We sell play sets through large retail chains, which reopen our price every year. For the next space set we need a folding six-wheel toy Mars rover for children of four and over. The child lifts it folded from its lander, then opens it. The wheels spread, solar panels unfold, a camera rises on a mast and a drill is worked with a finger. Inside there should be a sample store and a small laboratory, both within reach of a toy figure. The figure also needs a place to stand on the rover. Some visible pipework should make it look technical.

There are no batteries. Whatever the child moves must stay where it is left, and the rover must stand and roll on an ordinary floor. The hands of our figures grip 3.6 mm bars, so the rover needs bars for them and sockets for their tools.

Our works mould plastics and assemble by hand. The toolroom builds moulds with up to four side slides, and there are no gluing or welding stations.

| Target or limit | Value |
|---|---|
| Quantity | 100,000 a year |
| Works cost, assembled, without tooling | €4.50 |
| Folded, length × width × height | at most 145 × 110 × 110 mm |
| Mass | at most 150 g |
| Solar panel shown when open | at least 80 cm² |
| Camera above the floor, raised | at least 120 mm |
| Press on the middle of the body, folded or open | 50 N |
| Figure with two samples, standing on the rover | 15 g |
| Drill point | from the floor to 24 mm above it |
| Force at the drill point | 5 N |
| Twist on the drill's control, against its stop | 0.15 N m |
| Safety | EN 71-1 |

# The design

**Two ways to stand, one hip height**

The rover must stand folded inside 110 mm of width, and open on spread wheels. Six rigid legs never share a load evenly, so I count on four: 50 / 4 = 12.5 N a leg.

Each leg is one rigid piece on a hip 34 mm above the floor. Folded, the axle is upright, 24 mm inboard of the hip, and the rover stands on its hub caps. Turned 90°, the axle lies 24 mm below the hip. With a 10 mm tyre radius that makes 34 mm again, so the deck keeps its height. Opened width over the hubs is 2 × (38 + 34) = 144 mm.

| Choice | Taken | Why the others lose |
|---|---|---|
| Stowing the wheels | rigid leg, one hip | Wheels fixed open are 144 mm wide against 110. A knee adds six joints and more pieces. |
| Solar area | two wings with fold-out tips, 92 cm² | These wings alone give 55 cm². Single leaves of 80 cm² need a deck of about 98 × 100 mm instead of 86 × 86, a third more tub in plan, and nearly fill the box. |
| Drill feed | rack and pinion, 24 mm in 1.2 turns | A screw of 3 mm lead takes 8 turns, and its nut's thread needs unscrewing from the mould. A plain slide that holds 5 N needs a 10 N push to drill with 5. |
| Joints | moulded pins, springs and snaps | Twenty braked joints with a screw or steel spring each, at an assumed €0.05 fitted, take €1.00 of €4.50. |

**Legs that carry a leaning child**

Open, the tyre's middle is 13.8 mm outboard of the hip: 12.5 × 13.8 = 173 N mm. A tab on the leg meets the root's plate about 6 mm above the hip and takes 29 N. The load pushes the leg onto its stop, so the detent carries none of it.

Folded is worse: 12.5 × 24 = 300 N mm, taken by a lip about 2 mm from the hip axis, or 150 N. Over roughly 1.25 × 4.3 mm of contact that is 28 MPa, against about 40 MPa yield for ABS. The two hip pins take the difference, 150 − 12.5 = 138 N. The thigh is bent by the full moment: 300 / 4.3 = 70 N in each 1.1 × 6.2 mm flange, or about 10 MPa.

Each root slides up a slot in the tub on a T-shaped tongue, whose top bears under the floor. The same leg, root and wheel serve all six places. Folded tyres reach 27.2 mm above the ground, under a belly at 34.4 mm.

**A deck that opens in layers**

The tub has 1.6 mm walls. Two lids, hinged back to back, cover the sample bay and the laboratory. A fixed centre strip keeps their hinge bars down, brakes them and stops them at 98°. The wings shut above them, with the tips stowed beneath the wings.

The rear flap drops level as the figure's step. The figure asks 0.147 N × 28 mm = 4.1 N mm, which two tails pass to ribs in the tub at about 1 N. Shut, the flap is locked by a hook on the rear lid.

The mast puts the head's first pivot 58.5 mm from its foot and folds rearward over the wings. They can therefore open only after the mast is raised.

**Drilling with one finger**

A 7-tooth pinion of module 0.9 drives a rack inside the column, 19.8 mm a turn. Two pawls in the pinion's bush click in 14 flutes, every 1.4 mm. Each presses with 2,700 × 2.4 × 1³ × 0.35 / (4 × 5.7³) = 3.1 N. Together they hold 2 × 3.1 × 2.8 = 17 N mm, or 5.4 N at the 3.15 mm pitch radius, before friction.

Drilling with 5 N asks 16 + 17 = 33 N mm, or 3.6 N at the rim of the 18.5 mm knob. Turned against its stop, 150 / 3.15 puts 48 N on a tooth.

**What holds each pose**

There are no motors or reducers. Holding torques are estimates, still to be tested.

| Axis | Must resist, N mm | Holds, N mm |
|---|---|---|
| Hip, rover lifted | 6 g at 20 mm: 1.2 | 100, clicks at both ends |
| Wing with tip | 8.5 g at 18 mm: 1.5 | 30 |
| Wing tip | 3.5 g at 37 mm: 1.3 | 4 |
| Lid, the heavier rear one | 5 g at 20 mm: 1 | 10 |
| Flap | 5 g at 20 mm: 1 | 4 |
| Mast | 3 | 13 |
| Head link, roll, tilt, pan | under 1 each | 26, 1.2, 6, 2 |
| Drill swivel | 150, from the knob | 190, clicks every 30° |
| Drill knob | 5 N × 3.15 = 16 | 17 |

The wheels run free, with 0.25 mm play.

**Resins and moulds**

At 100,000 a year every piece is injection moulded in its colour, so nothing is painted.

| Pieces | Material | What moulding asks |
|---|---|---|
| Tub | ABS | four slides, the toolroom's limit |
| Front plate, laboratory, flap, centre panel, lids, wings, tips | ABS | thin walls, 0.6° draft |
| Leg | ABS | parted in its middle plane, two slides |
| Rim, knuckle, camera, drill housing, column, bit, knob | ABS | cored where thick, but for the solid bit |
| Leg root, hub, plug, mast, head link, turntable, pinion, bush | acetal | any slit or spring in the line of draw |
| Tyre, three hoses | TPE | two plates |

Acetal goes where springs bend furthest or pieces run most.

**Hoses and bought parts**

Nothing is bought but resin, and there are no cables. Three soft ribbed hoses plug into 3.6 mm sockets. A side hose is about 78 mm long for sockets 45 mm apart folded and 37 mm open. The drill's loop is 86 mm long, so it stays slack with the column raised.

**Assembly and repair**

1. Press the laboratory into the tub and slide up the six roots.
2. Hook in the front plate, lock it with two plugs, and slide in the flap.
3. Build the wheels into the legs, and spring the legs onto their roots.
4. Lay in both lids and press the centre panel over them.
5. Spring the tips into the wings, and the wings between their posts.
6. Snap on the finished drill and the finished mast.
7. Plug in the hoses.

A wing tip forced past its stop springs out and snaps back. Pressed pieces are not meant to come apart.

**Check against the brief**

| Target | Verdict |
|---|---|
| 100,000 a year | not shown: 30 moulds make all 57 pieces, but legs, roots and wheels run to 600,000 a year each, and the cavities, presses and hands for that must be worked out |
| €4.50 | not costed: resin, press time and handwork must be added up before release; served by one leg design for six places, moulded springs, and no screws or bought parts |
| Folded size | met: 130 × 98 × 99 mm, over knob and hoses, against 145 × 110 × 110 |
| 150 g | estimated at 115 g; to be weighed |
| 80 cm² of panel | met: 92 cm² with the borders, after taking off what the tips cover of the wings |
| Camera at 120 mm | met: barrel centres at 131 mm or more with mast and link upright |
| 50 N press | to be tested; the folded hip's lip and pins are the weak spot. On the two middle legs alone the lip would see 2 × 28 = 56 MPa, past yield, so it must reach further from the hip axis. The shut wings and mast under the palm are still to be calculated |
| 15 g figure | met: about 1 N on the tails; 40 mm behind the rear axles, it tips only a rover centred within 15 × 40 / 115 = 5 mm of them, and the deck's middle is 24.5 mm ahead |
| Drill point, 0 to 24 mm | met: reaches the floor and 24.8 mm above it |
| 5 N at the point | to be tested; 5.4 N is a thin margin (pawls 1.1 mm thick would hold a third more), and a hand must hold the light rover down |
| 0.15 N m twist | to be tested; there is no slip clutch, so teeth and swivel take it all, and the tooth's root stress under 48 N needs a sum |
| 3.6 mm bars and sockets | met: mast rod and drill rail; sockets in front plate and legs |
| Sample store, laboratory, pipework | met: a bay under the front lid, a console under the rear one, three hoses; a figure's reach is to be tested |
| Stands and rolls | met on a hard floor with the drill raised; stowed, its point is only 0.5 mm up and can drag; carpet is to be tried, with 2.4 mm under the hub caps |
| Poses stay | to be tested, also after wear and creep of the springs |
| EN 71-1 | to be tested; the bit ends in a 1.8 mm flat and panel edges are rounded |
| Four slides, no glue or welding | met: four in the tub, two in the leg; every joint snaps or presses |

One more trade-off: the rear lid's latch depends on how far the wings spread the tub's open rear. Its nose is moulded 0.4 mm into the lid to make up for that. The spread is to be measured on the first mouldings, and the nose matched to it.

design.py (build123d, millimetres) builds the pieces and their assembly, and ends with product, the parts list, where each made piece names the folder of its shop programs. Its other words: bodies: what moves as one, the first standing still; joins: how the copies of a body hold; joints: a tree, each at 0 in the pose drawn; flexible: thin and springy; stops: copies that meet at the end of a range; couples: gears, screws, belts and cables; followers: pushed along until they touch; order: each copy with the way it comes from, and how far; show: about six seconds of the product at work; slings: cloth or cord fast to two bodies; in_place: wound, tied or threaded where it sits; limbs: a latch, tab or flap that bends as part of its piece; yearly: how many are made in a year; spec: the ratings, loads, sizes and flows of such a product; turn: leaves its place by turning; drives: what moves each axis; tools: tool points with their payload. Part 1 of 2:

FILE: design.py
"""Folding six-wheel toy Mars rover, in its transport pose. The drill end is the front, +y."""
from math import acos, cos, degrees, pi, radians, sin, tan

from build123d import *


# Moulding and fits
wall = 1.6
draft = 0.6
bite, rib_w = 0.25, 0.4  # crush ribs on pegs that are pressed in for good: oversize (more than two mouldings stray by), and width
play = 0.25  # on the diameter of a running fit
gap = 0.2  # beside a moving piece, and on the diameter of a hinge pin
barb, barb_length, barb_rake, slit = 0.35, 1.3, 0.1, 1.0  # split pegs
snap_room = 0.15  # behind the barbs of a split peg that is pushed home
pin_reach, long_reach, catch = 1, 1.2, 0.5  # of a stub pin into its eye, and beyond the crest of the ramp that leads it there
# Springs are drawn as moulded: so far into what they press on, and so far are they bent once fitted
stiff_preload, soft_preload = 0.15, 0.2
grip_bar = 3.6  # the maker's standard bar and socket

# Tub
tub_x, deck_x, deck_y, tub_front = 29, 39.2, 43, 41
skirt_z, haunch_z, band_z, rim_z = 26, 48.5, 54.5, 63.8
floor_z, floor_rear, ear_z = 36, -33.5, 20.7
inner_x, belly_z = tub_x - wall, floor_z - wall
post_w, post_t, post_top, post_pocket = 6.2, 3, 68.4, 1.4
ledge_x, ledge_y, ledge_tip_y, ledge_z, niche_x = 43, 15, 10, rim_z - 2, 37
socket_z, socket_x, socket_depth = 51, 37.8, 4.2  # side hose
lab_peg_x, lab_peg_y, lab_peg_h = 14, -16, 3
rest_x, rest_w, rest_reach = 10, 2.1, 1.7  # the ribs on the front wall that carry the front lid and the shut wings
niche_hole = 2.4

# Front plate
plate_front = tub_front + wall
prow_z, prow_root_x, prow_nose_x, notch_x = 38, 14, 8.5, 9.5
plug_x, plug_z, plug_d, plug_boss = 22, 55, 9.5, 1.2
plug_shank, plug_pilot, plug_prong, plug_barb = 4.4, 5.2, 1.1, barb + stiff_preload
heel_x, heel_drop = 8, 1.8  # the hook that holds the foot of the prow behind the tub's front wall
star_z, star_d, star_grip, star_land = 37, 5, grip_bar - 0.2, 1
plinth_z, sill_z, sill_y = 64.8, 67.85, 42.9

# Flap, from its pivot
flap_y, flap_z, flap_pin = -36.5, 26.5, 3.2
flap_x, flap_t, flap_h = inner_x - gap, 1.6, 38
flap_low, flap_high, flap_knee = -1, -9.5, (9.8, 20.5)  # rear faces, and the heights between which it leans
vent_d, vent_pitch, vent_rows = 3.5, 4.45, (28.1, 33.2)
lug_z, lug_x, tail_w, tail_h = 28.3, 30, 3.6, 5.2
tail_t = 3  # the tails carry the open flap against ribs in the tub
flap_reach, flap_catch = 1.15, 0.85  # of its pins into the ears, and beyond their grooves

# Legs, from the hip
hip_x, hip_z, leg_pitch, mid_leg_y = 38, 34, 27.5, 3
leg_ys = [mid_leg_y + k * leg_pitch for k in (-1, 0, 1)]
hip_pin, cheek_r, cheek_t, cheek_pitch = 3, 4, 1.7, 3.85
root_w, root_face, root_top = 14, -6.4, 8.3
tongue_w, tongue_z = 8, 27.4
hook_x, hook_t, hook_w, hook_barb = inner_x - 1.8, 1.2, 2.8, 0.5  # holds the root up in its slot
hook_z = floor_z + 0.15
eye_y = cheek_pitch - cheek_t / 2 - gap / 2
click_r, click_top, click_depth, click_preload = (1.8, 3.9), 0.3, 0.4, 0.05  # the hip's detent: ridges on the cheeks, notches in the eyes
shroud_r, shroud_t, leg_w, leg_t, eye_t = cheek_r + 0.25, 1.5, 5.4, 6.2, 7
knee, knee_r, ankle, ankle_r = (0.5, -17.8), 3.6, (-9.7, -26.5), 4
axle_reach, carrier_d, window_w = 24, 15, 7

# Wheels, from the hub's outer face
cap_d, cap_t, carrier_top = 15.2, 1.6, 11.4
hub_d, hub_h, axle_d, peg_d, peg_prong, peg_top = 6, 6.4, 4.6, 3.8, 1.2, 24
rim_start, flange_d, drum_d, tyre_d, tyre_w = carrier_top + gap, 18.3, 16.2, 20, 14
tyre_start = rim_start + cap_t
waist_z, slit_z = 17, 19  # where the rim's bore is narrowest, and where the peg's slit begins
tyre_stretch = 0.4  # the tyre's bore is 2.5% under the drum

# Panels
panel_t, border_w, field_depth = 3.2, 2.4, 0.9
wing_x, wing_z, wing_w, wing_y, wing_eye = 36.6, 65.6, 35, deck_y - post_t - gap, 2.4
wing_pin, wing_pin_y = wing_eye - gap, wing_y + gap + long_reach
wing_hub, wing_catch = 4.2, 0.6  # the posts press on a hub at each end of the wing with about 30 N
tip_x, tip_y, tip_z, tip_w, tip_length, tip_t, tip_pin = -18.5, -37.5, -3.5, 28.2, 75, 3, 2
tip_arm, tip_catch, tip_hub, lug_r = 7, 0.6, 3.7, 2.1  # the tip's pins stand on spring arms
lid_x, lid_y, lid_z, lid_skirt = 33, 4.1, 56.6, 1.2
shelf_z = lid_z - panel_t / 2 - 0.05
strip_y, strip_x, strip_rail, strip_slot = 2.2, lid_x + gap + 2, 1.5, (3, 27)  # the fixed centre panel
strip_peg, strip_peg_x, strip_peg_h = 2.8, 30.4, 4.5
lid_stop, horn_h = 98, 6.6  # the centre panel's two horns, on which the open lids lean
saddle_y = lid_y + panel_t / 2 + 0.03  # the seat of the lids' hinge bars
latch_catch, latch_z, latch_slope = 0.55, lid_z + 0.5, 33  # the nose on the left rear post that keeps the rear lid shut
latch_preload = 0.4  # of the nose into the lid, as moulded: the wings' pressure spreads the tub's open rear, and with the lid's side play takes that back
lock_catch = 0.7  # of the rear lid's hook behind the flap's lug

# Mast and camera head
mast_y, mast_z, mast_length, mast_drop, mast_pin, mast_stop = 46.5, 72, 58.5, 2.1, 3, 95
clip_grip = 0.25  # the clips of mast and link are so much under their pins
foot_slit, foot_slit_r = [(0, 0.4), (-3, 0.4), (-3, -0.8)], 0.8  # centre line and bend of the slit that frees the mast's sprung jaw
foot_t, mast_top_t, bracket_t, bracket_r = 5.2, 4.2, 1.5, 3.8
link_t, link_length, link_angle, link_pin, link_neck, link_d = 4.4, 18.5, 38.5, 4, 5.8, 7.2
link_x = -(mast_top_t + link_t) / 2 - gap
link_head_x = link_x - link_t / 2 - gap / 2
clip_throat, roll_peg, roll_length, roll_barb, head_prong = 0.8, 3.2, 5, 0.4, 1  # a clip's mouth is that share of its pin
knuckle_t, knuckle_r, tilt_pin, tilt_cheek = 5.2, 3.9, 2.2, 1.8
table_d, table_y, table_z, pan_peg, pan_length = 15, -7.4, -8.8, 4.2, 4.7
barrel_d, barrel_bore, barrel_length, barrel_x, barrel_y = 7.7, 5, 14.6, 5.4, -8

# Drill, from the crossing of column and knob axes
drill_y, drill_z = 62, 51
housing_r, housing_low, housing_top, boss_y = 8, -18, 19.6, 10
swivel_peg, swivel_length, collar_d, collar_t, stop_r, stop_w = 9, 9.4, 10, 1.6, 7, 2.4
swivel_prong, swivel_clicks, swivel_click, swivel_notch = 2.2, 12, 0.3, 0.25  # a ridge on each prong rests in a notch of the bore
swivel_barb, swivel_barb_length = 0.7, 1.7  # the barbs still catch between two notches, where the ridges bend the prongs inward
swivel_land, mouth = 2.5, 0.6  # the bore's plain length, and the lead-in of the column's guide
nose_gap = 0.1  # between housing and prow
nose_y, swivel_land_y = drill_y - housing_r - nose_gap, drill_y - housing_r - collar_t - swivel_land
nipple_x, nipple_z, rail_x, rail_top, rail_low = 14, 12.2, -14.5, 16.5, -10
column_d, column_low, column_top, neck_d, neck_top = 11.4, -32.5, 34.8, 7, 38.8
flute_x, flute_y = 1.8, -3
slot_x, slot_floor, slot_face, slot_low, slot_top = 4.35, -1.7, 3, -28.5, 29.8
module, teeth, pressure, shift, backlash = 0.9, 7, 25, 0.35, 0.15  # contact ratio 1.19, and 1.1 at the end of the play
pitch_r = module * teeth / 2
tip_r, root_r, crest_x = 4.2, 2.4, 2.6  # of the pinion's teeth, and the rack's from its axis
stub_d, stub_groove = 2, 1.1  # the pinion's inner end runs in a groove of the column, which keeps the teeth in mesh
bush_flange_d, bush_flange_t = 15, 1
bush_d, bush_start, bush_seat, shaft_d, key_d, key_flat, end_float = 11.6, 3.5, 2.9, 5.6, 4.6, 1.7, 0.15
flutes, flute_depth, pawl_w, pawl_t, pawl_lift = 14, 0.3, 2.4, 1, 0.35  # the bush's two pawls click in the fluted shaft
pawl_y = bush_start + 0.8
knob_d, knob_start, knob_end, knob_hub, knob_ribs = 18.5, boss_y + bush_flange_t + end_float, 19.5, 16.3, 20
bit_length, bit_d, bit_wobble, bit_pitch, bit_shank = 18, 5.2, 0.65, 2.5, 3.5

# Hoses: centre lines between the faces of their sockets
hose_d, hose_root_d, hose_pitch, hose_collar_d, hose_plug = 3.3, 2.9, 1.2, 5.2, 4
hose_elbow, hose_flare = 3.6, 1.4  # the collars at a hose's upper and lower end
# The drill's loop leans rearward from an elbow. It is 86 long; with the column fully raised, bends of three diameters' radius take 82
drill_hose_line = [(0, 0, 0), (2, -0.6, 3.7), (6.2, -2.4, 5.8), (10.9, -4.8, 7), (16.4, -7.6, 7.1), (21.9, -10.4, 6.4), (27.1, -12.7, 4.8), (31.7, -14.1, 2.1), (35, -14.5, -1),
                   (37.3, -14, -4.8), (37.6, -12.5, -8.6), (35.6, -9.3, -14), (31.6, -6, -19), (26.7, -3, -22.9), (21.7, -1, -25.3), (nipple_x, 0, nipple_z - neck_top)]
side_hose_line = [(0, 0, 0), (4, -1.6, 0), (6, -6, 0), (7.8, -14, -0.6), (9.2, -24.5, -2.3), (8.8, -33, -6.6), (6.4, -37.7, -13.6),
                  (4.3, -40.6, -21), (2.8, -40.3, -28.6), (1.6, -35.8, -34),
                  (hip_x + knee[0] - socket_x, leg_ys[0] - eye_t / 2, hip_z + knee[1] - socket_z)]

CUT, KEEP = Mode.SUBTRACT, Mode.INTERSECT
SIDES = (1, -1)


# ---------------------------------------------------------------- sketches and features

def across(axis, at):
    """The sketch plane square to an axis: (y, z) across x, (x, z) across y, (x, y) across z."""
    return {"x": Plane.YZ.offset(at), "y": Plane.XZ.offset(-at), "z": Plane.XY.offset(at)}[axis]


def along(axis, sign=1):
    return Vector(*(sign * (name == axis) for name in "xyz"))


def outline(points, radius=0):
    with BuildSketch() as sketch:
        Polygon(*points, align=None)
        if radius:
            fillet(sketch.vertices(), radius)
    return sketch.sketch


def both_sides(points):
    """An outline from its right half."""
    return [*points, *((-u, v) for u, v in reversed(points) if u)]


def both_ends(points):
    """An outline from its upper half."""
    return [*points, *((u, -v) for u, v in reversed(points) if v)]


def rect(u, v, radius=0):
    return outline([(u[0], v[0]), (u[1], v[0]), (u[1], v[1]), (u[0], v[1])], radius)


def disc(d, at=(0, 0)):
    with BuildSketch() as sketch:
        with Locations(at):
            Circle(d / 2)
    return sketch.sketch


def lean(depth):
    """How far a drafted wall leans over that depth."""
    return depth * tan(radians(draft))


def pad(profile, axis, start, *ends, taper=0, edge=0, mode=Mode.ADD):
    """Extrudes a profile from start to each end along an axis; with taper its sides lean in toward the ends, and edge rounds them off."""
    plane = across(axis, start)
    profile = outline(profile) if isinstance(profile, list) else profile
    prisms = []
    for end in ends:
        way = along(axis, 1 if end > start else -1)
        for face in profile.faces():
            prism = Solid.extrude(plane * face, way * abs(end - start))
            walls = [f for f in prism.faces() if abs(f.normal_at().dot(way)) < 0.01]
            prism = prism.draft(walls, Plane(plane.origin, z_dir=way), taper) if taper else prism
            prisms.append(prism.fillet(edge, prism.faces().sort_by(Axis((0, 0, 0), way))[-1].edges()) if edge else prism)
    add(prisms[0].fuse(*prisms[1:]) if mode == KEEP and prisms[1:] else prisms, mode=mode)


def turn(profile, axis, at=(0, 0), mode=Mode.ADD):
    """Revolves (radius, position) points about a line along an axis."""
    origin = across(axis, 0).from_local_coords(at)
    seam = (along("xyz"[("xyz".index(axis) + 1) % 3]) * 2 + along("xyz"[("xyz".index(axis) + 2) % 3])).normalized()
    plane = Plane(origin, x_dir=seam, z_dir=seam.cross(along(axis)))
    revolve(plane * (outline(profile) if isinstance(profile, list) else profile), Axis(origin, along(axis)), mode=mode)


def stub_pin(d, axis, at, start, end):
    """A round pin or boss with a lead-in."""
    back = 0.3 if end > start else -0.3
    turn([(0, start), (d / 2, start), (d / 2, end - back), (d / 2 - 0.3, end), (0, end)], axis, at)


def crush_ribs(d, count=4, at=(0, 0)):
    """A core that is free in a bore d, with narrow ribs that reach beyond it."""
    with BuildSketch() as sketch:
        with Locations(at):
            Circle(d / 2 - 0.05)
            with PolarLocations(d / 2, count):
                Rectangle(1, rib_w)
    return sketch.sketch


def ribbed_pin(d, axis, at, start, end, ribs=4):
    """A peg that is pressed into a bore d once, and never turns. Its ribs bed in, and so take up the tolerance."""
    with BuildPart() as pin:
        stub_pin(d + bite, axis, at, start, end)
        pad(crush_ribs(d, ribs, at), axis, start, end, mode=KEEP)
    add(pin.part)


def split_peg(d, axis, start, seat, pull, prong, preload=0, pilot=0, barb=barb, barb_length=barb_length):
    """A peg for a bore d, slit along the mould's pull into two prongs, each with a barb behind the seat and, with preload, a land that presses on the bore.
    Barb and land are the bore's own circle moved outward, so a prong gives no further than they stand out. With pilot, the prongs swell to fit that bore at their root."""
    way, r, half = (1 if seat > start else -1), d / 2, d / 2 - prong
    flex = next(name for name in "xyz" if name not in (axis, pull))
    local = lambda normal, point: tuple(across(normal, 0).to_local_coords(point))[:2]
    tip = seat + way * barb_length
    with BuildPart() as peg:
        turn([(0, start), (r - 0.05, start), (r - 0.05, seat + way * 0.3), (0, seat + way * 0.3)], axis)
        if pilot:
            turn([(0, start), (pilot / 2 - 0.05, start), (pilot / 2 - 0.05, start + way * 0.6), (r - 0.1, seat - way * wall), (0, seat - way * wall)], axis)
        head = [(0, seat), (r - barb, seat), (r, seat + way * barb_rake), (r, seat + way * 0.35), (r - barb - 0.2, tip), (0, tip)]
        land = [(0, seat - way * 1.3), (r - 0.3, seat - way * 1.3), (r, seat - way * 0.7), (r, seat + way * 0.2), (0, seat + way * 0.2)]
        for s in SIDES:
            turn(head, axis, local(axis, along(flex, s) * barb))
            if preload:
                turn(land, axis, local(axis, along(flex, s) * preload))
        corners = [local(pull, along(flex, s) * half + along(axis) * at) for s, at in zip(SIDES, (start + way * 0.05, tip + way))]
        pad(rect(*map(sorted, zip(*corners)), 0.4), pull, -d, d, mode=CUT)
    add(peg.part)


def vee(axis, centre, spans, foot, crest, top, mode=Mode.ADD):
    """A detent's ridge or notch from foot to crest along an axis, with flanks of 45 degrees. spans: its length along each of the sketch's axes, 0 across it."""
    sizes = [span or top + 2 * abs(crest - foot) for span in spans]
    pad(rect(*((at - size / 2, at + size / 2) for at, size in zip(centre, sizes))), axis, foot, crest, taper=45, mode=mode)


def block(x, y, z, mode=Mode.ADD):
    pad(rect(x, y), "z", *z, mode=mode)


def star_socket(at, land, *mouths):
    """The maker's socket along y: five ribs that grip a 3.6 bar on a short land, and fall away from it toward each mouth."""
    with BuildSketch(mode=Mode.PRIVATE) as star:
        with Locations(at):
            Circle(star_d / 2)
            with PolarLocations(star_grip / 2 - 0.2, 5, start_angle=-90):
                Rectangle(1.2, 1, align=(Align.MIN, Align.CENTER), mode=CUT)
    bore = sorted([*((star_grip / 2, y) for y in land), *((grip_bar / 2 + gap, y) for y in mouths)], key=lambda point: point[1])
    ends = bore[0][1], bore[-1][1]
    pad(star.sketch, "y", *ends, mode=CUT)
    turn([(0, ends[0]), *bore, (0, ends[1])], "y", at, mode=CUT)


def bar_between(a, b, width):
    with BuildSketch() as sketch:
        with Locations((Vector(a) + Vector(b)) / 2):
            Rectangle((Vector(b) - Vector(a)).length, width, rotation=Vector(1, 0).get_signed_angle(Vector(b) - Vector(a), Vector(0, 0, 1)))
    return sketch.sketch


def between(a, b, share):
    return tuple(Vector(a) + (Vector(b) - Vector(a)) * share)[:2]


def panel(points, thickness, edge_r):
    """A solar panel: a round-edged border about a field that is sunk on both faces."""
    with BuildPart() as part:
        pad(outline(points), "z", -thickness / 2, thickness / 2)
        fillet(part.edges().filter_by(Plane.XY), edge_r)
        with BuildSketch(mode=Mode.PRIVATE) as sunk:
            Polygon(*points, align=None)
            offset(amount=-border_w, kind=Kind.INTERSECTION)
        for s in SIDES:
            pad(sunk.sketch, "z", s * (thickness / 2 - field_depth), s * thickness, taper=-20, mode=CUT)
    return part.part


# ---------------------------------------------------------------- body

def skirt_room(low):
    """Section of the open underside, into which the wheels fold."""
    return [(inner_x + lean(belly_z - low), low), (inner_x, belly_z)]


def flap_groove():
    """The groove in an ear along which the flap's pin slides in from behind. The eye stays whole below, where the open flap bears"""
    with BuildPart() as groove:
        floor = inner_x + flap_reach - flap_catch
        ramp = [(inner_x - 1, -deck_y - 1), (floor + 0.06, -deck_y - 1), (floor, flap_y), (inner_x - 1, flap_y)]
        pad(ramp, "z", flap_z - flap_pin / 2, flap_z + flap_pin / 2)
    return groove.part


def heel_window():
    """The window in the front wall through which the front plate's heel is hooked"""
    return rect((-heel_x - gap / 2, heel_x + gap / 2), (prow_z, prow_z + wall + heel_drop + 2 * gap))


def latch_nose():
    """Section of the nose on the left rear post. The tub's side springs out for it, and its slope draws the lid down again"""
    post, crest, slope = post_w / 2 - wing_x, latch_catch + latch_preload - lid_x, tan(radians(latch_slope))
    rise = (crest - post) / slope
    return [(post - 0.3, latch_z - rise), (post, latch_z - rise), (crest, latch_z), (post, latch_z + rise), (post - 0.3, latch_z + rise)]


def make_tub():
    rear_in, front_in, band_in = post_t + 0.3 - deck_y, tub_front - wall, deck_x - wall
    well = [(0, floor_z), (inner_x, floor_z), (inner_x + lean(14), haunch_z + 1)]
    with BuildPart() as room:
        pad([*well, (band_in, band_z + 1), (band_in + lean(15), 70), (0, 70)], "y", -50, 50)
        pad([(rear_in, floor_z), (front_in, floor_z), (front_in + lean(34), 70), (rear_in - lean(34), 70)], "x", 0, 50, mode=KEEP)
        # What stands in the bays: cross wall, the front lid's rest, the backs of hose socket and niche, and the lids' saddle
        pad(rect((-1, lid_x - 1), (-1, 1)), "z", floor_z, shelf_z, taper=draft, mode=CUT)
        pad(rect((rest_x, rest_x + rest_w), (front_in - 4, 50)), "z", floor_z, shelf_z + lid_skirt, taper=draft, mode=CUT)
        pad(rect((strip_peg_x - 2.6, 50), (-3, 3)), "z", haunch_z, shelf_z, taper=draft, mode=CUT)
        pad(rect((lid_x + gap / 2, 50), (-saddle_y - wall, saddle_y + wall)), "z", haunch_z + 3, lid_z + 2, taper=draft, mode=CUT)
        pad(both_ends([(strip_x + gap - lean(5), ledge_tip_y), (deck_x - 1, ledge_y - 1)]), "z", haunch_z + 3, 70, taper=draft, mode=CUT)
    with BuildPart() as tub:
        # Right half of the hull: side wall, haunch and band, with an ear for the flap and a lip beside the front plate
        pad([(0, skirt_z), (tub_x, skirt_z), (tub_x, haunch_z), (deck_x, band_z), (deck_x, rim_z), (0, rim_z)], "y", -deck_y, tub_front)
        ear = [(-deck_y, skirt_z), (-deck_y, ear_z + 2), (2 - deck_y, ear_z), (flap_y + 2, ear_z), (flap_y + 3.6, ear_z + 1.6), (flap_y + 5.4, skirt_z)]
        pad(ear, "x", inner_x, tub_x)
        block((inner_x, tub_x), (tub_front, plate_front + 0.7), (skirt_z, haunch_z))
        pad(disc(6.6, (0, socket_z)), "x", inner_x, socket_x, taper=draft)
        add(room.part, mode=CUT)
        pad([(0, 15), *skirt_room(15), (0, belly_z)], "y", -50, 50, mode=CUT)
        # Open rear, with a shelf for the lid and a pocket in the haunch
        pad([(0, belly_z), (inner_x, belly_z), *well[1:], (inner_x + lean(19), shelf_z), (wing_x, shelf_z), (wing_x, 70), (0, 70)], "y", -50, floor_rear, mode=CUT)
        pad([(tub_x - 0.5, haunch_z + 1.2), (tub_x + 5.5, shelf_z - 1.2), (tub_x - 0.5, shelf_z - 1.2)], "y", -deck_y, post_pocket - deck_y, mode=CUT)
        # The rest on which the shut wing lies level
        pad(rect((rest_x + lean(20), rest_x + rest_w - lean(20)), (front_in - rest_reach, tub_front - wall / 2)), "z", shelf_z, wing_z - panel_t / 2 - 0.03, taper=draft)
        # Corner posts with the wings' eyes, and a ramp into each
        for s in SIDES:
            with BuildPart(mode=Mode.PRIVATE) as post:
                pad(rect((wing_x - post_w / 2, wing_x + post_w / 2), (s * (deck_y - post_t), s * deck_y), 0.6), "z", band_z, post_top, taper=draft)
                pad(rect((wing_x - post_w / 2 - 0.1, wing_x + post_w / 2 + 0.1), (band_z - 5, post_top), 1.6), "y", -50, 50, mode=KEEP)
            add(post.part)
            pad(rect((wing_x - 2, wing_x + 2), (band_z + 1.6, post_top - 1), 1.2), "y", s * (deck_y - post_pocket), s * 50, mode=CUT)
            pad(disc(wing_eye + 2, (wing_x, wing_z)), "y", s * (deck_y - post_pocket), s * (deck_y - 0.6))
            pad(disc(wing_eye, (wing_x, wing_z)), "y", s * wing_y, s * deck_y, mode=CUT)
            hub_room = rect((wing_x - wing_hub / 2, wing_x + wing_hub / 3), (s * (wing_y - 0.8), s * (deck_y - post_t + lean(rim_z - band_z))))
            pad(hub_room, "z", wing_z - wing_hub / 2 - gap, rim_z, mode=CUT)
            ramp = [(wing_y, wing_z), (wing_pin_y - wing_catch, wing_z), (wing_pin_y - wing_catch, wing_z + wing_eye / 2), (wing_pin_y, post_top), (wing_y, post_top)]
            pad([(s * y, z) for y, z in ramp], "x", wing_x - wing_pin / 2, wing_x + wing_pin / 2, mode=CUT)
        # Ledge that carries the open wing, over a niche
        pad(both_ends([(deck_x - 1, ledge_y + 1.5), (ledge_x, ledge_tip_y)]), "z", ledge_z, rim_z)
        pad(both_ends([(niche_x, ledge_tip_y), (deck_x - 0.3, ledge_y - 1.8), (ledge_x - 1.2, ledge_tip_y - 0.4)]), "z", rim_z - 0.4, rim_z, mode=CUT)
        pad(both_sides([(3, band_z + 0.6), (ledge_tip_y, rim_z - 2.6), (ledge_tip_y, ledge_z)]), "x", niche_x, deck_x, mode=CUT)
        for s in SIDES:
            loft([across("x", deck_x) * outline([(s * 3, band_z + 0.6), (s * (ledge_tip_y + 3), ledge_z), (s * 3, ledge_z)]),
                  across("x", niche_x) * outline([(s * 3, band_z + 0.6), (s * ledge_tip_y, rim_z - 2.6), (s * 3, rim_z - 2.6)])], ruled=True, mode=CUT)
        # Hose socket, the hole in the niche, the plug's eye, and the laboratory's peg
        pad(disc(grip_bar, (0, socket_z)), "x", socket_x - socket_depth, socket_x, mode=CUT)
        pad(disc(niche_hole, (0, lid_z)), "x", strip_x, deck_x, mode=CUT)
        pad(disc(plug_shank, (plug_x, plug_z)), "y", front_in - 1, tub_front, mode=CUT)
        ribbed_pin(grip_bar, "z", (lab_peg_x, lab_peg_y), floor_z, floor_z + lab_peg_h)
        # The open seat for the lids' hinge bars, and the socket of the centre panel that closes it
        seat = both_sides([(saddle_y, shelf_z), (saddle_y, lid_z + 1), (saddle_y + 0.6, lid_z + 2)])
        pad(seat, "x", lid_x - 1, strip_x + gap, mode=CUT)
        socket = [(0, shelf_z), (strip_peg / 2 + 0.3, shelf_z), (strip_peg / 2, shelf_z - 0.3), (strip_peg / 2, shelf_z - strip_peg_h - 0.4), (0, shelf_z - strip_peg_h - 0.4)]
        turn(socket, "z", (strip_peg_x, 0), mode=CUT)
        # The flap's eye, and the rib that its tail meets
        pad(disc(flap_pin + gap, (flap_y, flap_z)), "x", inner_x, tub_x, mode=CUT)
        add(flap_groove(), mode=CUT)
        pad(rect((inner_x - tail_t, inner_x + 1), (floor_rear, floor_rear + 2.8)), "z", belly_z, flap_z + tail_w / 2, taper=draft)
        # Slots for the leg roots, and holes in the floor for their hooks
        half = (tongue_w + gap) / 2
        slot = both_sides([(half + 0.4, skirt_z), (half, skirt_z + 1), (half, belly_z)])
        for y in leg_ys:
            pad([(y + u, z) for u, z in slot], "x", inner_x, tub_x, mode=CUT)
            block((hook_x - 0.05, inner_x), (y - hook_w / 2 - gap, y + hook_w / 2 + gap), (belly_z, floor_z), mode=CUT)
        mirror(about=Plane.YZ)
        pad(heel_window(), "y", front_in - 1, tub_front, mode=CUT)
        pad(latch_nose(), "y", post_t / 2 - deck_y, gap - deck_y)
    return tub.part


def make_front_plate():
    with BuildPart() as bracket:
        pad(rect((foot_t / 2 + gap / 2, foot_t / 2 + gap / 2 + bracket_t), (rim_z - 1, 80)), "y", mast_y, mast_y - 6, mast_y + 6, taper=draft)
        with BuildSketch(mode=Mode.PRIVATE) as cheek:
            with Locations((mast_y, mast_z)):
                Circle(bracket_r)
                Rectangle(2 * bracket_r, mast_z - rim_z, align=(Align.CENTER, Align.MAX))
        pad(cheek.sketch, "x", -10, 10, mode=KEEP)
        mirror(about=Plane.YZ)
    with BuildPart() as plinth:
        pad(both_sides([(9.5, tub_front), (6.5, nose_y - 2)]), "z", rim_z - 1, plinth_z)
        pad([(tub_front, rim_z - 1), (nose_y, rim_z - 1), (nose_y, plinth_z - lean(9)), (mast_y, plinth_z), (tub_front, plinth_z - lean(6))], "x", -10, 10, mode=KEEP)
    with BuildPart() as plate:
        wide = wing_x - post_w / 2 - gap
        face = [(0, prow_z), (notch_x, prow_z), (notch_x, skirt_z), (inner_x - gap, skirt_z), (inner_x - gap, haunch_z + gap), (tub_x, haunch_z + gap), (wide, haunch_z + 3), (wide, rim_z), (0, rim_z)]
        pad(both_sides(face), "y", tub_front, plate_front)
        pad(both_sides([(wide, plate_front), (wide - 2.5, plate_front + 2.5)]), "z", rim_z - 1.6, rim_z)
        # Hollow prow, with the bore of the drill's swivel, the notches of its detent and the arc that ends it
        depth = nose_y - plate_front
        loft([across("y", plate_front) * rect((-prow_root_x, prow_root_x), (prow_z, rim_z)),
              across("y", nose_y) * rect((-prow_nose_x, prow_nose_x), (prow_z + lean(depth), rim_z - lean(depth)))], ruled=True)
        loft([across("y", tub_front) * rect((1.2 - prow_root_x, prow_root_x - 1.2), (prow_z + wall, rim_z - wall)),
              across("y", nose_y - 3) * rect((0.6 - prow_nose_x, prow_nose_x - 0.6), (prow_z + wall + lean(depth), rim_z - wall - lean(depth)))], ruled=True, mode=CUT)
        sleeve_end = drill_y - housing_r - collar_t - swivel_length
        pad(disc(swivel_peg + 3.2, (0, drill_z)), "y", nose_y - 3, sleeve_end, taper=draft)
        pad(disc(swivel_peg, (0, drill_z)), "y", swivel_land_y, nose_y, mode=CUT)
        pad(disc(swivel_peg, (0, drill_z)), "y", swivel_land_y, sleeve_end, taper=-draft, mode=CUT)
        with BuildPart(mode=Mode.PRIVATE) as notch:
            flank = swivel_notch + 0.3
            section = both_ends([(swivel_peg / 2 - 0.3, flank + 0.15), (swivel_peg / 2 + swivel_notch - 0.05, 0.2)])
            pad(section, "y", swivel_land_y, sleeve_end, taper=-draft)
        add([Pos(0, 0, drill_z) * Rot(Y=k * 360 / swivel_clicks) * notch.part for k in range(swivel_clicks)], mode=CUT)
        with BuildSketch(mode=Mode.PRIVATE) as arc:
            with Locations((0, drill_z)):
                Circle(stop_r + gap)
                with Locations((0, stop_w / 2 + 0.03)):
                    Rectangle(20, 10, align=(Align.CENTER, Align.MIN), mode=CUT)
                Circle((collar_d + play) / 2)
        pad(arc.sketch, "y", nose_y - collar_t, nose_y, mode=CUT)
        # Heel: the prow's floor runs on through the tub's wall, and hooks down behind it
        behind = tub_front - wall
        heel = [(tub_front, prow_z), (behind + lean(prow_z - floor_z), prow_z), (behind, prow_z - heel_drop + 0.6), (behind - 0.4, prow_z - heel_drop),
                (behind - wall, prow_z - heel_drop), (behind - wall, prow_z + wall - 0.1), (tub_front, prow_z + wall)]
        pad(heel, "x", -heel_x, heel_x)
        # Mast bracket: two cheeks
        add([plinth.part, bracket.part])
        pad(disc(mast_pin, (mast_y, mast_z)), "x", -foot_t / 2 - 1, foot_t / 2 + 1)
        block((-foot_t / 2 - 1, foot_t / 2 + 1), (tub_front, sill_y), (plinth_z - 1, sill_z))
        # Each side: the plug's boss, a pipe
        for s in SIDES:
            pad(disc(plug_d, (s * plug_x, plug_z)), "y", plate_front, plate_front + plug_boss)
            pad(rect((s * plug_x - 1, s * plug_x + 1), (star_z, plug_z)), "y", plate_front, plate_front + 1, taper=15)
            pad(disc(8.5, (s * plug_x, star_z)), "y", plate_front, plate_front + plug_boss, taper=15)
            star_socket((s * plug_x, star_z), (tub_front, tub_front + star_land), plate_front + plug_boss)
            pad(disc(plug_pilot, (s * plug_x, plug_z)), "y", tub_front, plate_front + plug_boss, mode=CUT)
    return plate.part


def make_plug():
    with BuildPart() as plug:
        turn([(0, 0), (plug_d / 2, 0), (plug_d / 2, 1.3), (plug_d / 2 - 0.5, wall), (0, wall)], "y")
        pad(rect((-6, 6), (0, wall)), "z", 0, -6, 6, taper=draft, mode=KEEP)
        # The barbs spring out behind the drafted inner face of the tub's wall; the lands grip its bore, and keep the plate pushed home
        split_peg(plug_shank, "y", 0.1, lean(plug_z - floor_z) - plug_boss - 2 * wall - snap_room, "z", plug_prong, stiff_preload, plug_pilot, plug_barb)
    return plug.part


def make_laboratory():
    """The console under the rear lid: desk with a sample well, and a sloping screen"""
    half, t, desk_z, top_z, rear, front = 21, 1.3, 9.5, 17.5, -7, 14.5
    with BuildPart() as room:
        pad(rect((t - half, half - t), (rear + t, front - t), 1), "z", 0, top_z, taper=1)
        pad([(rear, 0), (rear, desk_z - t), (5.6, desk_z - t), (10.8, top_z - t), (front, top_z - t), (front, 0)], "x", -half, half, mode=KEEP)
    with BuildPart() as lab:
        pad(rect((-half, half), (rear, front), 2.5), "z", 0, top_z, taper=1)
        pad([(rear, 0), (rear, desk_z), (4.8, desk_z), (10, top_z), (front, top_z), (front, 0)], "x", -half, half, mode=KEEP)
        add(room.part, mode=CUT)
        pad(disc(11, (0, -0.7)), "z", desk_z - t, desk_z - 2.8, taper=5)
        pad(disc(8, (0, -0.7)), "z", desk_z, desk_z - 1.5, taper=5, mode=CUT)
        for s in SIDES:
            pad([(5.9, desk_z + 1.1), (9.5, top_z - 1.3), (9.5, top_z), (5.9, top_z)], "x", s * 2, s * (half - 3), mode=CUT)
            pad(disc(grip_bar + 2.8, (s * lab_peg_x, 0)), "z", desk_z - t, 0, taper=draft)
            turn([(0, 0), (grip_bar / 2 + 0.3, 0), (grip_bar / 2, 0.3), (grip_bar / 2, lab_peg_h), (grip_bar / 2 - 0.2, desk_z - t), (0, desk_z - t)], "z", (s * lab_peg_x, 0), mode=CUT)
    return lab.part


def make_flap():
    low, high = flap_knee
    rear, top_in = flap_high - 2, flap_high + flap_t
    inside = [(top_in, flap_h), (top_in, high + 0.5), (flap_low + flap_t, low + 0.5)]
    rib_back = [(-6, -1.2), (-6, low), (rear, high - 3.5), (rear, flap_h - 0.1)]
    tail = [(tail_w / 2, 2), (tail_w / 2, -tail_h), (0.6 - tail_w / 2, -tail_h), (-tail_w / 2, -1.5)]
    with BuildPart() as side_rib:
        pad(rect((flap_x - 2, flap_x), (-10, 45)), "y", 0, -13, 3, taper=draft)
        with BuildSketch(mode=Mode.PRIVATE) as profile:
            Polygon(*inside, *tail, *rib_back, align=None)
            with Locations(((rear + top_in) / 2, flap_h)):
                Circle((top_in - rear) / 2)
        pad(profile.sketch, "x", 0, 40, mode=KEEP)
    with BuildPart() as mid_rib:
        pad(rect((-1, 1), (-10, 45)), "y", 1, -13, taper=draft)
        pad([*inside, (flap_low + flap_t, 0), (-5.6, 0.1), (-5.6, low), (rear + 0.5, high - 4), (rear + 0.5, flap_h - 0.1)], "x", -2, 2, mode=KEEP)
    with BuildPart() as flap:
        lip = [(flap_low + flap_t, 0.6), (flap_low - 1, 0.6), (flap_low - 1, 1.8), (flap_low, 2.4)]
        bead = [(flap_high, flap_h - 2.4), (flap_high - 1.2, flap_h - 1.4), (flap_high - 1.2, flap_h - 0.4), (flap_high - 0.8, flap_h)]
        pad([*inside, *lip, (flap_low, low), (flap_high, high), *bead], "x", 0, flap_x - 1)
        add(side_rib.part)
        pad([*tail, (-tail_w / 2, 1.5)], "x", flap_x - tail_t, flap_x - 1)
        # Foot beside the ear, and the lug that rests on the tub and that the rear lid hooks
        pad([(flap_x - 8, 1), (flap_x - 6, -1.4), (flap_x - 1, -1.4), (flap_x - 1, 1)], "y", flap_low - 1, flap_low + flap_t)
        stop_y = -deck_y - flap_y - 0.03
        pad([(flap_high, lug_z - 1.6), (stop_y, lug_z - 1.6), (stop_y, lug_z - lock_catch), (stop_y - 1.4, lug_z), (flap_high, lug_z)], "x", flap_x - 1, lug_x)
        block((inner_x + gap, lug_x), (flap_high + 0.6, stop_y), (lug_z - 4, lug_z - 1.6))
        # Pin with a bevel that leads it in, on a hub that the sprung ear presses on
        pin_end = inner_x + flap_reach
        stub_pin(flap_pin + 1.8, "x", (0, 0), flap_x - 1, inner_x + stiff_preload + lean(belly_z - flap_z))
        stub_pin(flap_pin, "x", (0, 0), flap_x, pin_end)
        pad([(pin_end - flap_catch - 0.1, flap_pin / 2), (pin_end, flap_pin / 2), (pin_end, 0.3)], "z", -flap_pin, flap_pin, mode=CUT)
        with BuildSketch(mode=Mode.PRIVATE) as vents:
            with Locations([(k * vent_pitch, z) for k in range(1, 6) for z in vent_rows]):
                RegularPolygon(vent_d / 2 - 0.2, 8)
        pad(vents.sketch, "y", top_in, flap_high, taper=-8, mode=CUT)
        mirror(about=Plane.YZ)
        add(mid_rib.part)
    return flap.part


# ---------------------------------------------------------------- legs and wheels

def make_leg_root():
    back, foot = tub_x - hip_x, skirt_z - hip_z
    with BuildPart() as cheeks:
        for y in (-cheek_pitch, 0, cheek_pitch):
            pad(rect((back, 6), (y - cheek_t / 2, y + cheek_t / 2)), "z", 0, -5, 5, taper=draft)
        with BuildSketch(mode=Mode.PRIVATE) as profile:
            Circle(cheek_r)
            Rectangle(0.5 - root_face, 2 * cheek_r, align=(Align.MAX, Align.CENTER))
        pad(profile.sketch, "y", -6, 6, mode=KEEP)
        fillet([e for e in cheeks.edges() if abs(e.center().Y) > cheek_pitch and e.center().X > root_face and (e.geom_type != GeomType.LINE or abs(e.center().Z) > 1)], 0.4)
    with BuildPart() as hook:
        face, low, seat, top = hook_x - hip_x, tongue_z - hip_z, hook_z - hip_z, hook_z + 1.5 - hip_z
        head = [(face, seat), (face - hook_barb, seat), (face - hook_barb, seat + 0.3), (face + 0.2, top), (face + hook_t - lean(9), top)]
        pad([(back + 0.5, low), (face + lean(9), low), *head, (face + hook_t + lean(3), low + 1.4), (back + 0.5, low + 1.4)], "y", -hook_w, hook_w)
        pad(rect((face - 2, 0), (-hook_w / 2, hook_w / 2)), "z", 0, low, top, taper=draft, mode=KEEP)
    with BuildPart() as root:
        # Arched plate
        with BuildSketch(mode=Mode.PRIVATE) as arch:
            with BuildLine():
                shoulder = root_w / 2 - 0.05
                Polyline((-shoulder, 1.5), (-root_w / 2, 0), (lean(8) - root_w / 2, foot), (root_w / 2 - lean(8), foot), (root_w / 2, 0), (shoulder, 1.5))
                ThreePointArc((shoulder, 1.5), (0, root_top), (-shoulder, 1.5))
            make_face()
        pad(arch.sketch, "x", back, root_face - 0.6)
        pad(arch.sketch, "x", root_face - 0.6, root_face, taper=40)
        pad(rect((back, root_face), (-9, 9)), "z", 0, foot, root_top, taper=draft, mode=KEEP)
        add(cheeks.part)
        # The outer cheeks are the hip's springs. Each has a pin, and a ridge that clicks into the leg when it is folded and when it is open
        for s in SIDES:
            stub_pin(3.4, "y", (0, 0), s * cheek_pitch, s * (cheek_pitch + cheek_t / 2 + 0.3))
            stub_pin(hip_pin, "y", (0, 0), s * cheek_pitch, s * (eye_y - pin_reach))
            vee("y", (sum(click_r) / 2, 0), (click_r[1] - click_r[0], 0), s * (eye_y + gap), s * (eye_y - click_depth - click_preload), click_top)
        # T-shaped tongue that slides up the slot in the tub
        flange = inner_x - gap / 2 - hip_x
        tongue = both_ends([(back + 0.5, tongue_w / 2), (flange, tongue_w / 2), (flange, tongue_w / 2 + 1.5), (flange - 1.5, tongue_w / 2 + 1.5)])
        pad(tongue, "z", 0, tongue_z - hip_z, belly_z - hip_z, taper=draft)
        pad(rect((flange - 2, back - 0.2), (1.5 - tongue_w / 2, tongue_w / 2 - 1.5)), "z", 0, foot, 1, taper=-draft, mode=CUT)
        add(hook.part)
    return root.part


def hip_slot():
    """Section of the slot for the root's middle cheek, between the leg's two eyes."""
    half = cheek_t / 2 + 0.1
    return both_sides([(half, -6), (half + lean(26), 20)])


def shroud_room(top):
    """The room inside the shroud, in which the root's cheeks turn."""
    with BuildSketch() as sketch:
        Circle(shroud_r)
        Polygon((-9, -cheek_r - 0.03), (0, -cheek_r - 0.03), (shroud_r, 0), (shroud_r + lean(top), top), (-9, top), align=None)
    return sketch.sketch


def make_leg():
    outer_r, tab_z = shroud_r + shroud_t, -root_face - 0.05
    low, high = cap_t + gap - hip_z, carrier_top - hip_z
    neck = (-axle_reach + 5, ankle[1] - 0.4)
    with BuildPart() as carrier:
        pad(disc(carrier_d, (-axle_reach, 0)), "z", low, high)
        pad(rect((-axle_reach - 9, -axle_reach + 9), (low, high)), "y", 0, -8, 8, taper=draft, mode=KEEP)
    with BuildPart() as leg:
        # Two eyes for the root's pins
        with BuildSketch(mode=Mode.PRIVATE) as eye:
            Circle(cheek_r - 0.1)
            Polygon((0, 0), (shroud_r + 0.6, 1.5), (shroud_r - 0.6, -3.6), (0, -shroud_r - 0.6), align=None)
            Circle((hip_pin + gap) / 2, mode=CUT)
        pad(eye.sketch, "y", -eye_y, eye_y)
        pad(hip_slot(), "x", -6, 6, mode=CUT)
        # In each eye a ramp for the pin, on the side that bears no load, and the detent's two notches
        notch_r, notch_length, crest = sum(click_r) / 2, click_r[1] - click_r[0] + gap, eye_y - pin_reach + catch
        for s in SIDES:
            ramp = [(0, s * crest), (-hip_pin / 2, s * crest), (-cheek_r, s * (eye_y - pin_reach)), (-cheek_r, s * eye_y), (0, s * eye_y)]
            pad(ramp, "z", -hip_pin / 2, hip_pin / 2, mode=CUT)
            vee("y", (notch_r, 0), (notch_length, 0), s * eye_y, s * (eye_y - click_depth), click_top, mode=CUT)
            vee("y", (0, -notch_r), (0, notch_length), s * eye_y, s * (eye_y - click_depth), click_top, mode=CUT)
        # Shroud: its tab meets the root's plate when the leg is open, its lip the cheeks when it is folded
        with BuildSketch(mode=Mode.PRIVATE) as shroud:
            Circle(outer_r)
            Polygon((-2.6, -outer_r + 0.3), (0, -outer_r), (outer_r, 0), (outer_r, tab_z - 1.3), (outer_r + 1.6, tab_z - 1.3), (outer_r + 1.6, tab_z), (-2.6, tab_z), align=None)
            add(shroud_room(9), mode=CUT)
            add(rect((-9, -2.6), (-9, 0)), mode=CUT)
        pad(shroud.sketch, "y", 0, -cheek_pitch - cheek_t / 2, cheek_pitch + cheek_t / 2, taper=draft, edge=0.3)
        with BuildSketch(mode=Mode.PRIVATE) as band:  # along the shroud's back
            Circle(outer_r + 0.3)
            add(rect((0, outer_r + 0.3), (0, tab_z - 1)))
            add([shroud_room(9), rect((-9, 0), (-9, 9)), rect((-9, 9), (tab_z - 1, 9))], mode=CUT)
        pad(band.sketch, "y", 0, -2.2, 2.2)
        # Thigh, shin and neck, with an eye at each bend
        thigh_top = (knee[0], -shroud_r - 0.3)
        for a, b in ((thigh_top, knee), (knee, ankle), (ankle, neck)):
            pad(bar_between(a, b, leg_w), "y", 0, -leg_t / 2, leg_t / 2, taper=draft, edge=0.4)
        pad([(ankle[0] - 0.5, ankle[1] - 3), (ankle[0] + 2.3, ankle[1] - 4.8), (ankle[0] + 3.6, ankle[1] - 1)], "y", 0, -leg_t / 2 + gap, leg_t / 2 - gap, taper=draft)
        for at, r in ((knee, knee_r), (ankle, ankle_r)):
            turn([(0, -eye_t / 2), (r - 0.4, -eye_t / 2), (r - lean(3), 0.4 - eye_t / 2), (r, 0), (r - lean(3), eye_t / 2 - 0.4), (r - 0.4, eye_t / 2), (0, eye_t / 2)], "y", at)
        add(carrier.part)
        # Pockets from both faces, and the windows in their webs
        pockets = [(thigh_top, knee, 0.13, 0.7, 0.2, 0.42), (knee, ankle, 0.29, 0.67, 0.33, 0.5)]
        for a, b, start, end, window_start, window_end in pockets:
            pad(bar_between(between(a, b, window_start), between(a, b, window_end), 1.8), "y", -1, 1, mode=CUT)
        for s in SIDES:
            for a, b, start, end, *_ in pockets:
                pad(bar_between(between(a, b, start), between(a, b, end), leg_w - 2.2), "y", s * 0.7, s * leg_t / 2, taper=-3, mode=CUT)
            pad(bar_between(between(ankle, neck, 0.46), between(ankle, neck, 0.68), leg_w - 2.2), "y", s * 1.2, s * leg_t / 2, taper=-3, mode=CUT)
            turn([(0, s * 0.7), (2.3, s * 0.7), (2.5, s * (eye_t / 2 - 0.5)), (3, s * eye_t / 2), (0, s * eye_t / 2)], "y", ankle, mode=CUT)
            turn([(0, s * (eye_t / 2 - 0.7)), (star_d / 2 + 0.1, s * (eye_t / 2 - 0.7)), (star_d / 2 + 0.3, s * eye_t / 2), (0, s * eye_t / 2)], "y", knee, mode=CUT)
        star_socket(knee, (-star_land / 2, star_land / 2), 0.7 - eye_t / 2, eye_t / 2 - 0.7)
        # Carrier: window, flat on its inner side, and the axle's two bearings
        window_z = (low + wall, high - wall)
        pad(rect((-axle_reach - window_w / 2, -axle_reach + window_w / 2), window_z, 0.5), "y", 0, -8, 8, taper=-draft, mode=CUT)
        pad(rect((-axle_reach - 9, -axle_reach - carrier_d / 2 + 0.9), window_z), "y", 0, -8, 8, taper=-draft, mode=CUT)
        pad(disc(hub_d + play, (-axle_reach, 0)), "z", low, low + 3, mode=CUT)
        pad(disc(axle_d + play, (-axle_reach, 0)), "z", high - 3, high, mode=CUT)
    return leg.part


def make_hub():
    with BuildPart() as hub:
        r, a = hub_d / 2, axle_d / 2
        cap = [(1.5, 0), (cap_d / 2 - 0.4, 0), (cap_d / 2, 0.4), (cap_d / 2, cap_t), (r, cap_t)]
        axle = [(r, hub_h - 0.9), (r - 0.25, hub_h - 0.35), (a, hub_h), (a, rim_start), (0, rim_start)]
        turn([*cap, *axle, (0, carrier_top - 2), (0.9, carrier_top - 2), (1.1, hub_h - 1.5), (1.3, 0.3)], "z")
        for s in SIDES:  # draft on the back of the cap
            pad([(s * r, cap_t), (s * cap_d, cap_t), (s * cap_d, cap_t - lean(cap_d - r))], "x", -cap_d, cap_d, mode=CUT)
        ribbed_pin(peg_d, "z", (0, 0), rim_start, slit_z)
        split_peg(peg_d, "z", slit_z - 0.1, peg_top + snap_room, "y", peg_prong)
        with BuildSketch(mode=Mode.PRIVATE) as dents:
            with PolarLocations(4.4, 5):
                Trapezoid(3.2, 2.8, 70, rotation=90)
            fillet(dents.vertices(), 0.5)
            with PolarLocations(cap_d / 2, 5, start_angle=36):
                Rectangle(2.4, 1.4)
        pad(dents.sketch, "z", 0, 0.7, mode=CUT)
    return hub.part


def make_rim():
    end, r, b = tyre_start + tyre_w - gap, drum_d / 2, peg_d / 2
    with BuildPart() as rim:
        flange = [(b + 0.3, rim_start), (flange_d / 2 - 0.4, rim_start), (flange_d / 2, rim_start + 0.4), (flange_d / 2, tyre_start)]
        drum = [(r, tyre_start), (r - lean(tyre_w - 0.6), end - 0.4), (r - 0.5, end), (r - 1.1, end), (r - 1.3, tyre_start)]
        boss = [(b + 1.4, tyre_start), (b + 1.2, peg_top), (b + lean(peg_top - waist_z), peg_top), (b, waist_z), (b + lean(waist_z - rim_start), rim_start + 0.5)]
        turn([*flange, *drum, *boss], "z")
    return rim.part


def make_tyre():
    bore, r, end = (drum_d - tyre_stretch) / 2, tyre_d / 2, tyre_start + tyre_w
    with BuildPart() as tyre:
        with BuildSketch(mode=Mode.PRIVATE) as section:
            with BuildLine():
                Polyline((r - 0.4, end), (bore - lean(tyre_w), end), (bore, tyre_start), (r - 0.4, tyre_start))
                ThreePointArc((r - 0.4, tyre_start), (r, tyre_start + tyre_w / 2), (r - 0.4, end))
            make_face()
            fillet(section.vertices().group_by(Axis.X)[-1], 0.9)
        turn(section.sketch, "z")
    return tyre.part

# ---------------------------------------------------------------- solar panels

def make_centre_panel():
    """The fixed strip between the lids. Its caps shut their hinge bars in the tub's saddles, and its sprung rails brake them"""
    low, top, bar = shelf_z - lid_z, panel_t / 2, lid_y - panel_t / 2
    shoe = [(strip_y - 0.3, -1.6), (bar + soft_preload, -0.3), (bar + soft_preload, 0.3), (strip_y - 0.3, 1.4)]
    with BuildPart() as horn:
        pad(rect((strip_peg_x - gap, strip_peg_x - gap + wall), (-lid_y, lid_y)), "z", top, horn_h, taper=draft)
        flank = [(lid_y - 0.03 + (z * cos(radians(lid_stop)) - top) / sin(radians(lid_stop)), z) for z in (top + 1, horn_h)]
        pad(both_sides([(strip_y - lean(top), top), *flank]), "x", 0, strip_x, mode=KEEP)
    with BuildPart() as strip:
        pad(rect((-1, strip_x), (-strip_y, strip_y)), "z", 0, low, top + 0.1, taper=draft)
        add(horn.part)
        pad(rect(strip_slot, (strip_rail - strip_y, strip_y - strip_rail), 0.6), "z", low, panel_t, mode=CUT)
        for s in SIDES:
            pad([(s * y, z) for y, z in shoe], "x", sum(strip_slot) / 2 - 2, sum(strip_slot) / 2 + 2)
        pad(rect((lid_x + gap, strip_x), (gap - saddle_y, saddle_y - gap)), "z", top + 0.1, top + 0.1 + wall, edge=0.4)
        ribbed_pin(strip_peg, "z", (strip_peg_x, 0), low, low - strip_peg_h)
        mirror(about=Plane.YZ)
    return strip.part


def lid_leaf(length, corner):
    """What both lids share, from the hinge axis toward +y."""
    with BuildPart() as leaf:
        points = both_sides([(lid_x, 0), (lid_x, length - corner), (lid_x - corner, length)] if corner else [(lid_x, 0), (lid_x, length)])
        pad(points, "z", -panel_t / 2, panel_t / 2)
        chamfer([e for e in leaf.edges().group_by(Axis.Z)[-1] if e.center().Y > 1], 0.6)
        for border, depth, s in ((border_w + 0.6, 0.6, 1), (1.6, lid_skirt, -1)):
            with BuildSketch(mode=Mode.PRIVATE) as field:
                Polygon(*points, align=None)
                offset(amount=-border, kind=Kind.INTERSECTION)
            pad(field.sketch, "z", s * (panel_t / 2 - depth), s * panel_t, taper=-10, mode=CUT)
        for s in SIDES:  # the hinge bar, whose ends lie in the tub's saddles
            stub_pin(panel_t, "x", (0, 0), 0, s * (strip_x + gap / 2))
    return leaf.part


def make_front_lid():
    length = tub_front - wall - rest_reach - gap - lid_y
    with BuildPart() as lid:
        add(lid_leaf(length, 6))
        block((-lid_x, lid_x), (panel_t / 2, length), (-panel_t, lid_skirt - panel_t / 2), mode=CUT)  # plain underside
        # Finger tab, a fingertip's width from the front wall; it stands between the stowed wing tips
        tab = both_sides([(3.5, length - 12), (3.5, length - 13.4), (0.7, length - 13.4), (0.7, length - 19)])
        pad(tab, "z", 0.5, wing_z - panel_t / 2 - 0.3 - lid_z, taper=draft, edge=0.3)
    return lid.part


def make_rear_lid():
    length, under = deck_y - lid_y, -panel_t / 2
    hook, barb_z = -flap_y - flap_high + gap - lid_y, flap_z + lug_z - lock_catch - lid_z
    with BuildPart() as lid:
        add(lid_leaf(length, 0))
        # Tab that hooks behind the flap's left lug and locks it
        tab = [(length - 1.5, under), (hook, under), (hook, barb_z), (hook + 0.4, barb_z), (hook + 1.5, barb_z + 0.7), (hook + 1.5, 0.5), (hook + 1, 1), (length - 1.5, 1)]
        pad(tab, "x", inner_x + 0.6, lid_x)
        # The notch in which the post's nose keeps the lid shut, and a rest for the wings' inner lugs
        floor, crest, rise = lid_x - latch_catch, latch_z - lid_z, latch_catch / tan(radians(latch_slope))
        notch = [(lid_x + 0.03, crest - rise), (floor + 0.03, crest), (floor - 0.1, panel_t), (lid_x + 0.03, panel_t)]
        pad(notch, "y", length - post_t / 2 - 0.4, length + gap, mode=CUT)
        lug_y = -tip_y - lid_y
        pad(rect((-4.2, 4.2), (lug_y - 0.6, lug_y + 0.6)), "z", 0.5, wing_z + tip_z - lug_r - 0.03 - lid_z, taper=draft)
    return lid.part


def make_right_wing():
    edge = panel_t / 2
    outer = [(-2.6, 10.5), (edge, 14), (edge, wing_y)]
    inner = [(-wing_w, wing_y), (-wing_w, 14), (3.2 - wing_w, 11)]
    bump = [(tip_x + x, wing_y - y) for x, y in both_sides([(4.5, border_w - 0.8), (2, border_w + 2.6)])]
    rear = [(x, -y) for x, y in reversed(outer + inner)]
    with BuildPart() as wing:
        add(panel(outer + inner + rear, panel_t, 1.25))
        pad(bump, "z", 0, -edge, edge, taper=15)
        for s in SIDES:
            stub_pin(wing_hub, "y", (0, 0), s * (wing_y - 0.4), s * (deck_y - post_t + lean(wing_z - band_z) + soft_preload))
            pad(disc(wing_pin), "y", s * wing_y, s * wing_pin_y, edge=0.15)
            # Lugs that carry the tip. A ramp leads its pin in, and lets it out again if the tip is forced beyond its stop
            with BuildSketch(mode=Mode.PRIVATE) as lug:
                with Locations((tip_y, tip_z)):
                    Circle(lug_r)
                    Polygon((-lug_r, 0), (lug_r, 0), (lug_r + 0.1, 3), (-lug_r - 0.1, 3), align=None)
                    Circle((tip_pin + gap) / 2, mode=CUT)
            face = tip_x + s * (tip_w / 2 + gap)
            pad(lug.sketch, "x", face, face + s * wall)
            ramp = [(0, 0), (long_reach - tip_catch, 0), (long_reach - tip_catch, -tip_pin / 2), (long_reach - 0.3, -lug_r), (0, -lug_r)]
            pad([(face + s * x, tip_z + z) for x, z in ramp], "y", tip_y - tip_pin / 2, tip_y + tip_pin / 2, mode=CUT)
        # Lug that enters the notch in the tip's free end, and centres it
        pad(rect((tip_x - 2, tip_x + 2), (tip_y + tip_length - 2.2, tip_y + tip_length + 0.3), 0.5), "z", -0.5, tip_z - 0.8, taper=3)
    return wing.part


def make_left_wing():
    with BuildPart() as wing:
        add(make_right_wing())
        mirror(about=Plane.YZ, mode=Mode.REPLACE)
    return wing.part


def make_wing_tip():
    half, mid = tip_w / 2, -tip_y
    side = [(half, -tip_t / 2), (half, mid - 13), (half - 3, mid - 10), (half - 3, mid + 10), (half, mid + 13), (half, tip_length), (3.4, tip_length), (2.4, tip_length - 2.6)]
    with BuildPart() as tip:
        add(panel(both_sides(side), tip_t, 1))
        for s in SIDES:
            # A slit frees the border as a spring arm, which carries the pin and presses its hub on the wing's lug
            pad(rect((s * (half - border_w - slit), s * (half - border_w)), (-tip_t, tip_arm), 0.45), "z", -tip_t, tip_t, mode=CUT)
            stub_pin(tip_hub, "x", (0, 0), s * (half - 1), s * (half + gap + soft_preload))
            stub_pin(tip_pin, "x", (0, 0), s * half, s * (half + gap + long_reach))
    return tip.part


# ---------------------------------------------------------------- mast and camera

def make_mast():
    under, r = sill_z + 0.05 - mast_z, mast_pin / 2
    heel = [(y, (sill_y - mast_y - y * cos(radians(mast_stop))) / sin(radians(mast_stop)) + 0.03) for y in (3, 5.8)]
    with BuildPart() as mast:
        pad(disc(grip_bar, (0, -mast_drop)), "y", -3, 3 - mast_length)
        # The foot is a clip on the bracket's bar. Its stiff lower jaw ends in the heel that meets the sill; the upper jaw, on the leg behind the slit, is the friction spring
        with BuildSketch(mode=Mode.PRIVATE) as foot:
            Circle(2.9)
            Polygon((-4.8, under), (0, under), *heel, (heel[1][0], -r - 0.1), (2, -r - 0.1), (0, 2.9), (-3.2, 1.9), (-4.8, 1.9), align=None)
        pad(foot.sketch, "x", 0, -foot_t / 2, foot_t / 2, taper=draft)
        with BuildLine(mode=Mode.PRIVATE) as slit_line:
            FilletPolyline(*foot_slit, radius=foot_slit_r)
        with BuildSketch(mode=Mode.PRIVATE) as jaws:
            Circle(r - clip_grip / 2)
            lip = clip_throat * r
            Polygon((0, -lip - 0.1), (1, -lip - 0.1), (2, -r - 0.1), (3, -r - 0.1), (3, 2.2), (1.2, lip - 0.1), (0, lip - 0.1), align=None)
            SlotArc(slit_line.wire(), slit)
        pad(jaws.sketch, "x", -foot_t, foot_t, mode=CUT)
        # Top block, and the headed pin that the link clips on
        with BuildSketch(mode=Mode.PRIVATE) as top:
            with Locations((-mast_length, -0.7)):
                Circle(4)
                Rectangle(8, 3.6, align=(Align.CENTER, Align.MIN))
            add(rect((-mast_length - 5, 5 - mast_length), (2.9, 6)), mode=CUT)
        pad(top.sketch, "x", 0, -mast_top_t / 2, mast_top_t / 2, taper=draft, edge=0.3)
        pad([(y - mast_length, z) for y, z in both_sides([(1.2, 2.3), (1.8, 3)])], "x", -mast_top_t, mast_top_t, mode=CUT)  # notch across its back
        at, boss = (-mast_length, 0), mast_top_t / 2 + 0.6
        stub_pin(4.4, "x", at, 0, boss)
        pad(disc(link_pin, at), "x", 0, link_head_x)
        stub_pin(5.2, "x", at, link_head_x, link_head_x - 0.9)
        turn([(0, boss), (1.2, boss), (1, boss - 0.3), (0.9, -3.5), (0, -3.5)], "x", at, mode=CUT)
    return mast.part


def make_head_link():
    r = link_pin / 2
    with BuildPart() as link:
        pad(disc(link_d), "x", -link_t / 2, link_t / 2)
        fillet(link.edges().filter_by(GeomType.CIRCLE), 0.7)
        turn([(0, 2), (link_t / 2 - 0.1, 2), (2.5, link_neck - 1), (2.5, link_neck), (0, link_neck)], "z")
        # The eye is a clip, open away from the neck; its jaws press on the mast's pin
        with BuildSketch(mode=Mode.PRIVATE) as jaws:
            Circle(r - clip_grip / 2)
            lip = clip_throat * r
            Polygon(*both_sides([(lip + 0.9, -link_d / 2), (lip, -1.5), (lip, 0)]), align=None)
            add(rect((-slit / 2, slit / 2), (0, link_d / 2), 0.45))
        pad(jaws.sketch, "x", -link_t, link_t, mode=CUT)
        split_peg(roll_peg, "z", link_neck, link_neck + roll_length + snap_room, "x", head_prong, soft_preload, barb=roll_barb)
    return link.part


def make_knuckle():
    start = link_neck + 0.05 - link_length
    seat = start + roll_length
    with BuildPart() as knuckle:
        with BuildSketch(mode=Mode.PRIVATE) as profile:
            Circle(knuckle_r + 0.3)
            Polygon(*both_sides([(2.8, seat - 1.2), (3.3, seat), (3.3, 0)]), align=None)
            add(rect((-5, 5), (knuckle_r - 0.3, 6)), mode=CUT)
            fillet(profile.vertices(), 0.6)
        pad(profile.sketch, "x", -knuckle_t / 2, knuckle_t / 2)
        fillet(knuckle.edges().filter_by(Plane.YZ), 0.3)
        turn([(0, start), (knuckle_t / 2 - 0.1, start), (knuckle_t / 2 - 0.1, seat - 1), (0, seat - 1)], "z")
        pad(disc(roll_peg), "z", start, seat, mode=CUT)
        pad(rect((-2.15, 2.15), (seat, seat + barb_length + 0.4)), "x", -knuckle_t, knuckle_t, mode=CUT)
        # In each face a hub that the turntable's cheek presses on, and a ramp for its pin
        hub, crest = knuckle_t / 2 + gap / 2 + stiff_preload, knuckle_t / 2 - pin_reach + catch
        for s in SIDES:
            stub_pin(5.6, "x", (0, 0), 0, s * hub)
            ramp = [(s * crest, 0), (s * crest, tilt_pin / 2), (s * (crest - catch), knuckle_r), (s * hub, knuckle_r), (s * hub, 0)]
            pad(ramp, "y", -tilt_pin / 2, tilt_pin / 2, mode=CUT)
            pad(rect((-1.9, 1.9), (seat + barb_length + 1.4, -2.9), 0.5), "x", s * 0.8, s * knuckle_t, mode=CUT)
        pad(disc(tilt_pin + gap), "x", -knuckle_t, knuckle_t, mode=CUT)
    return knuckle.part
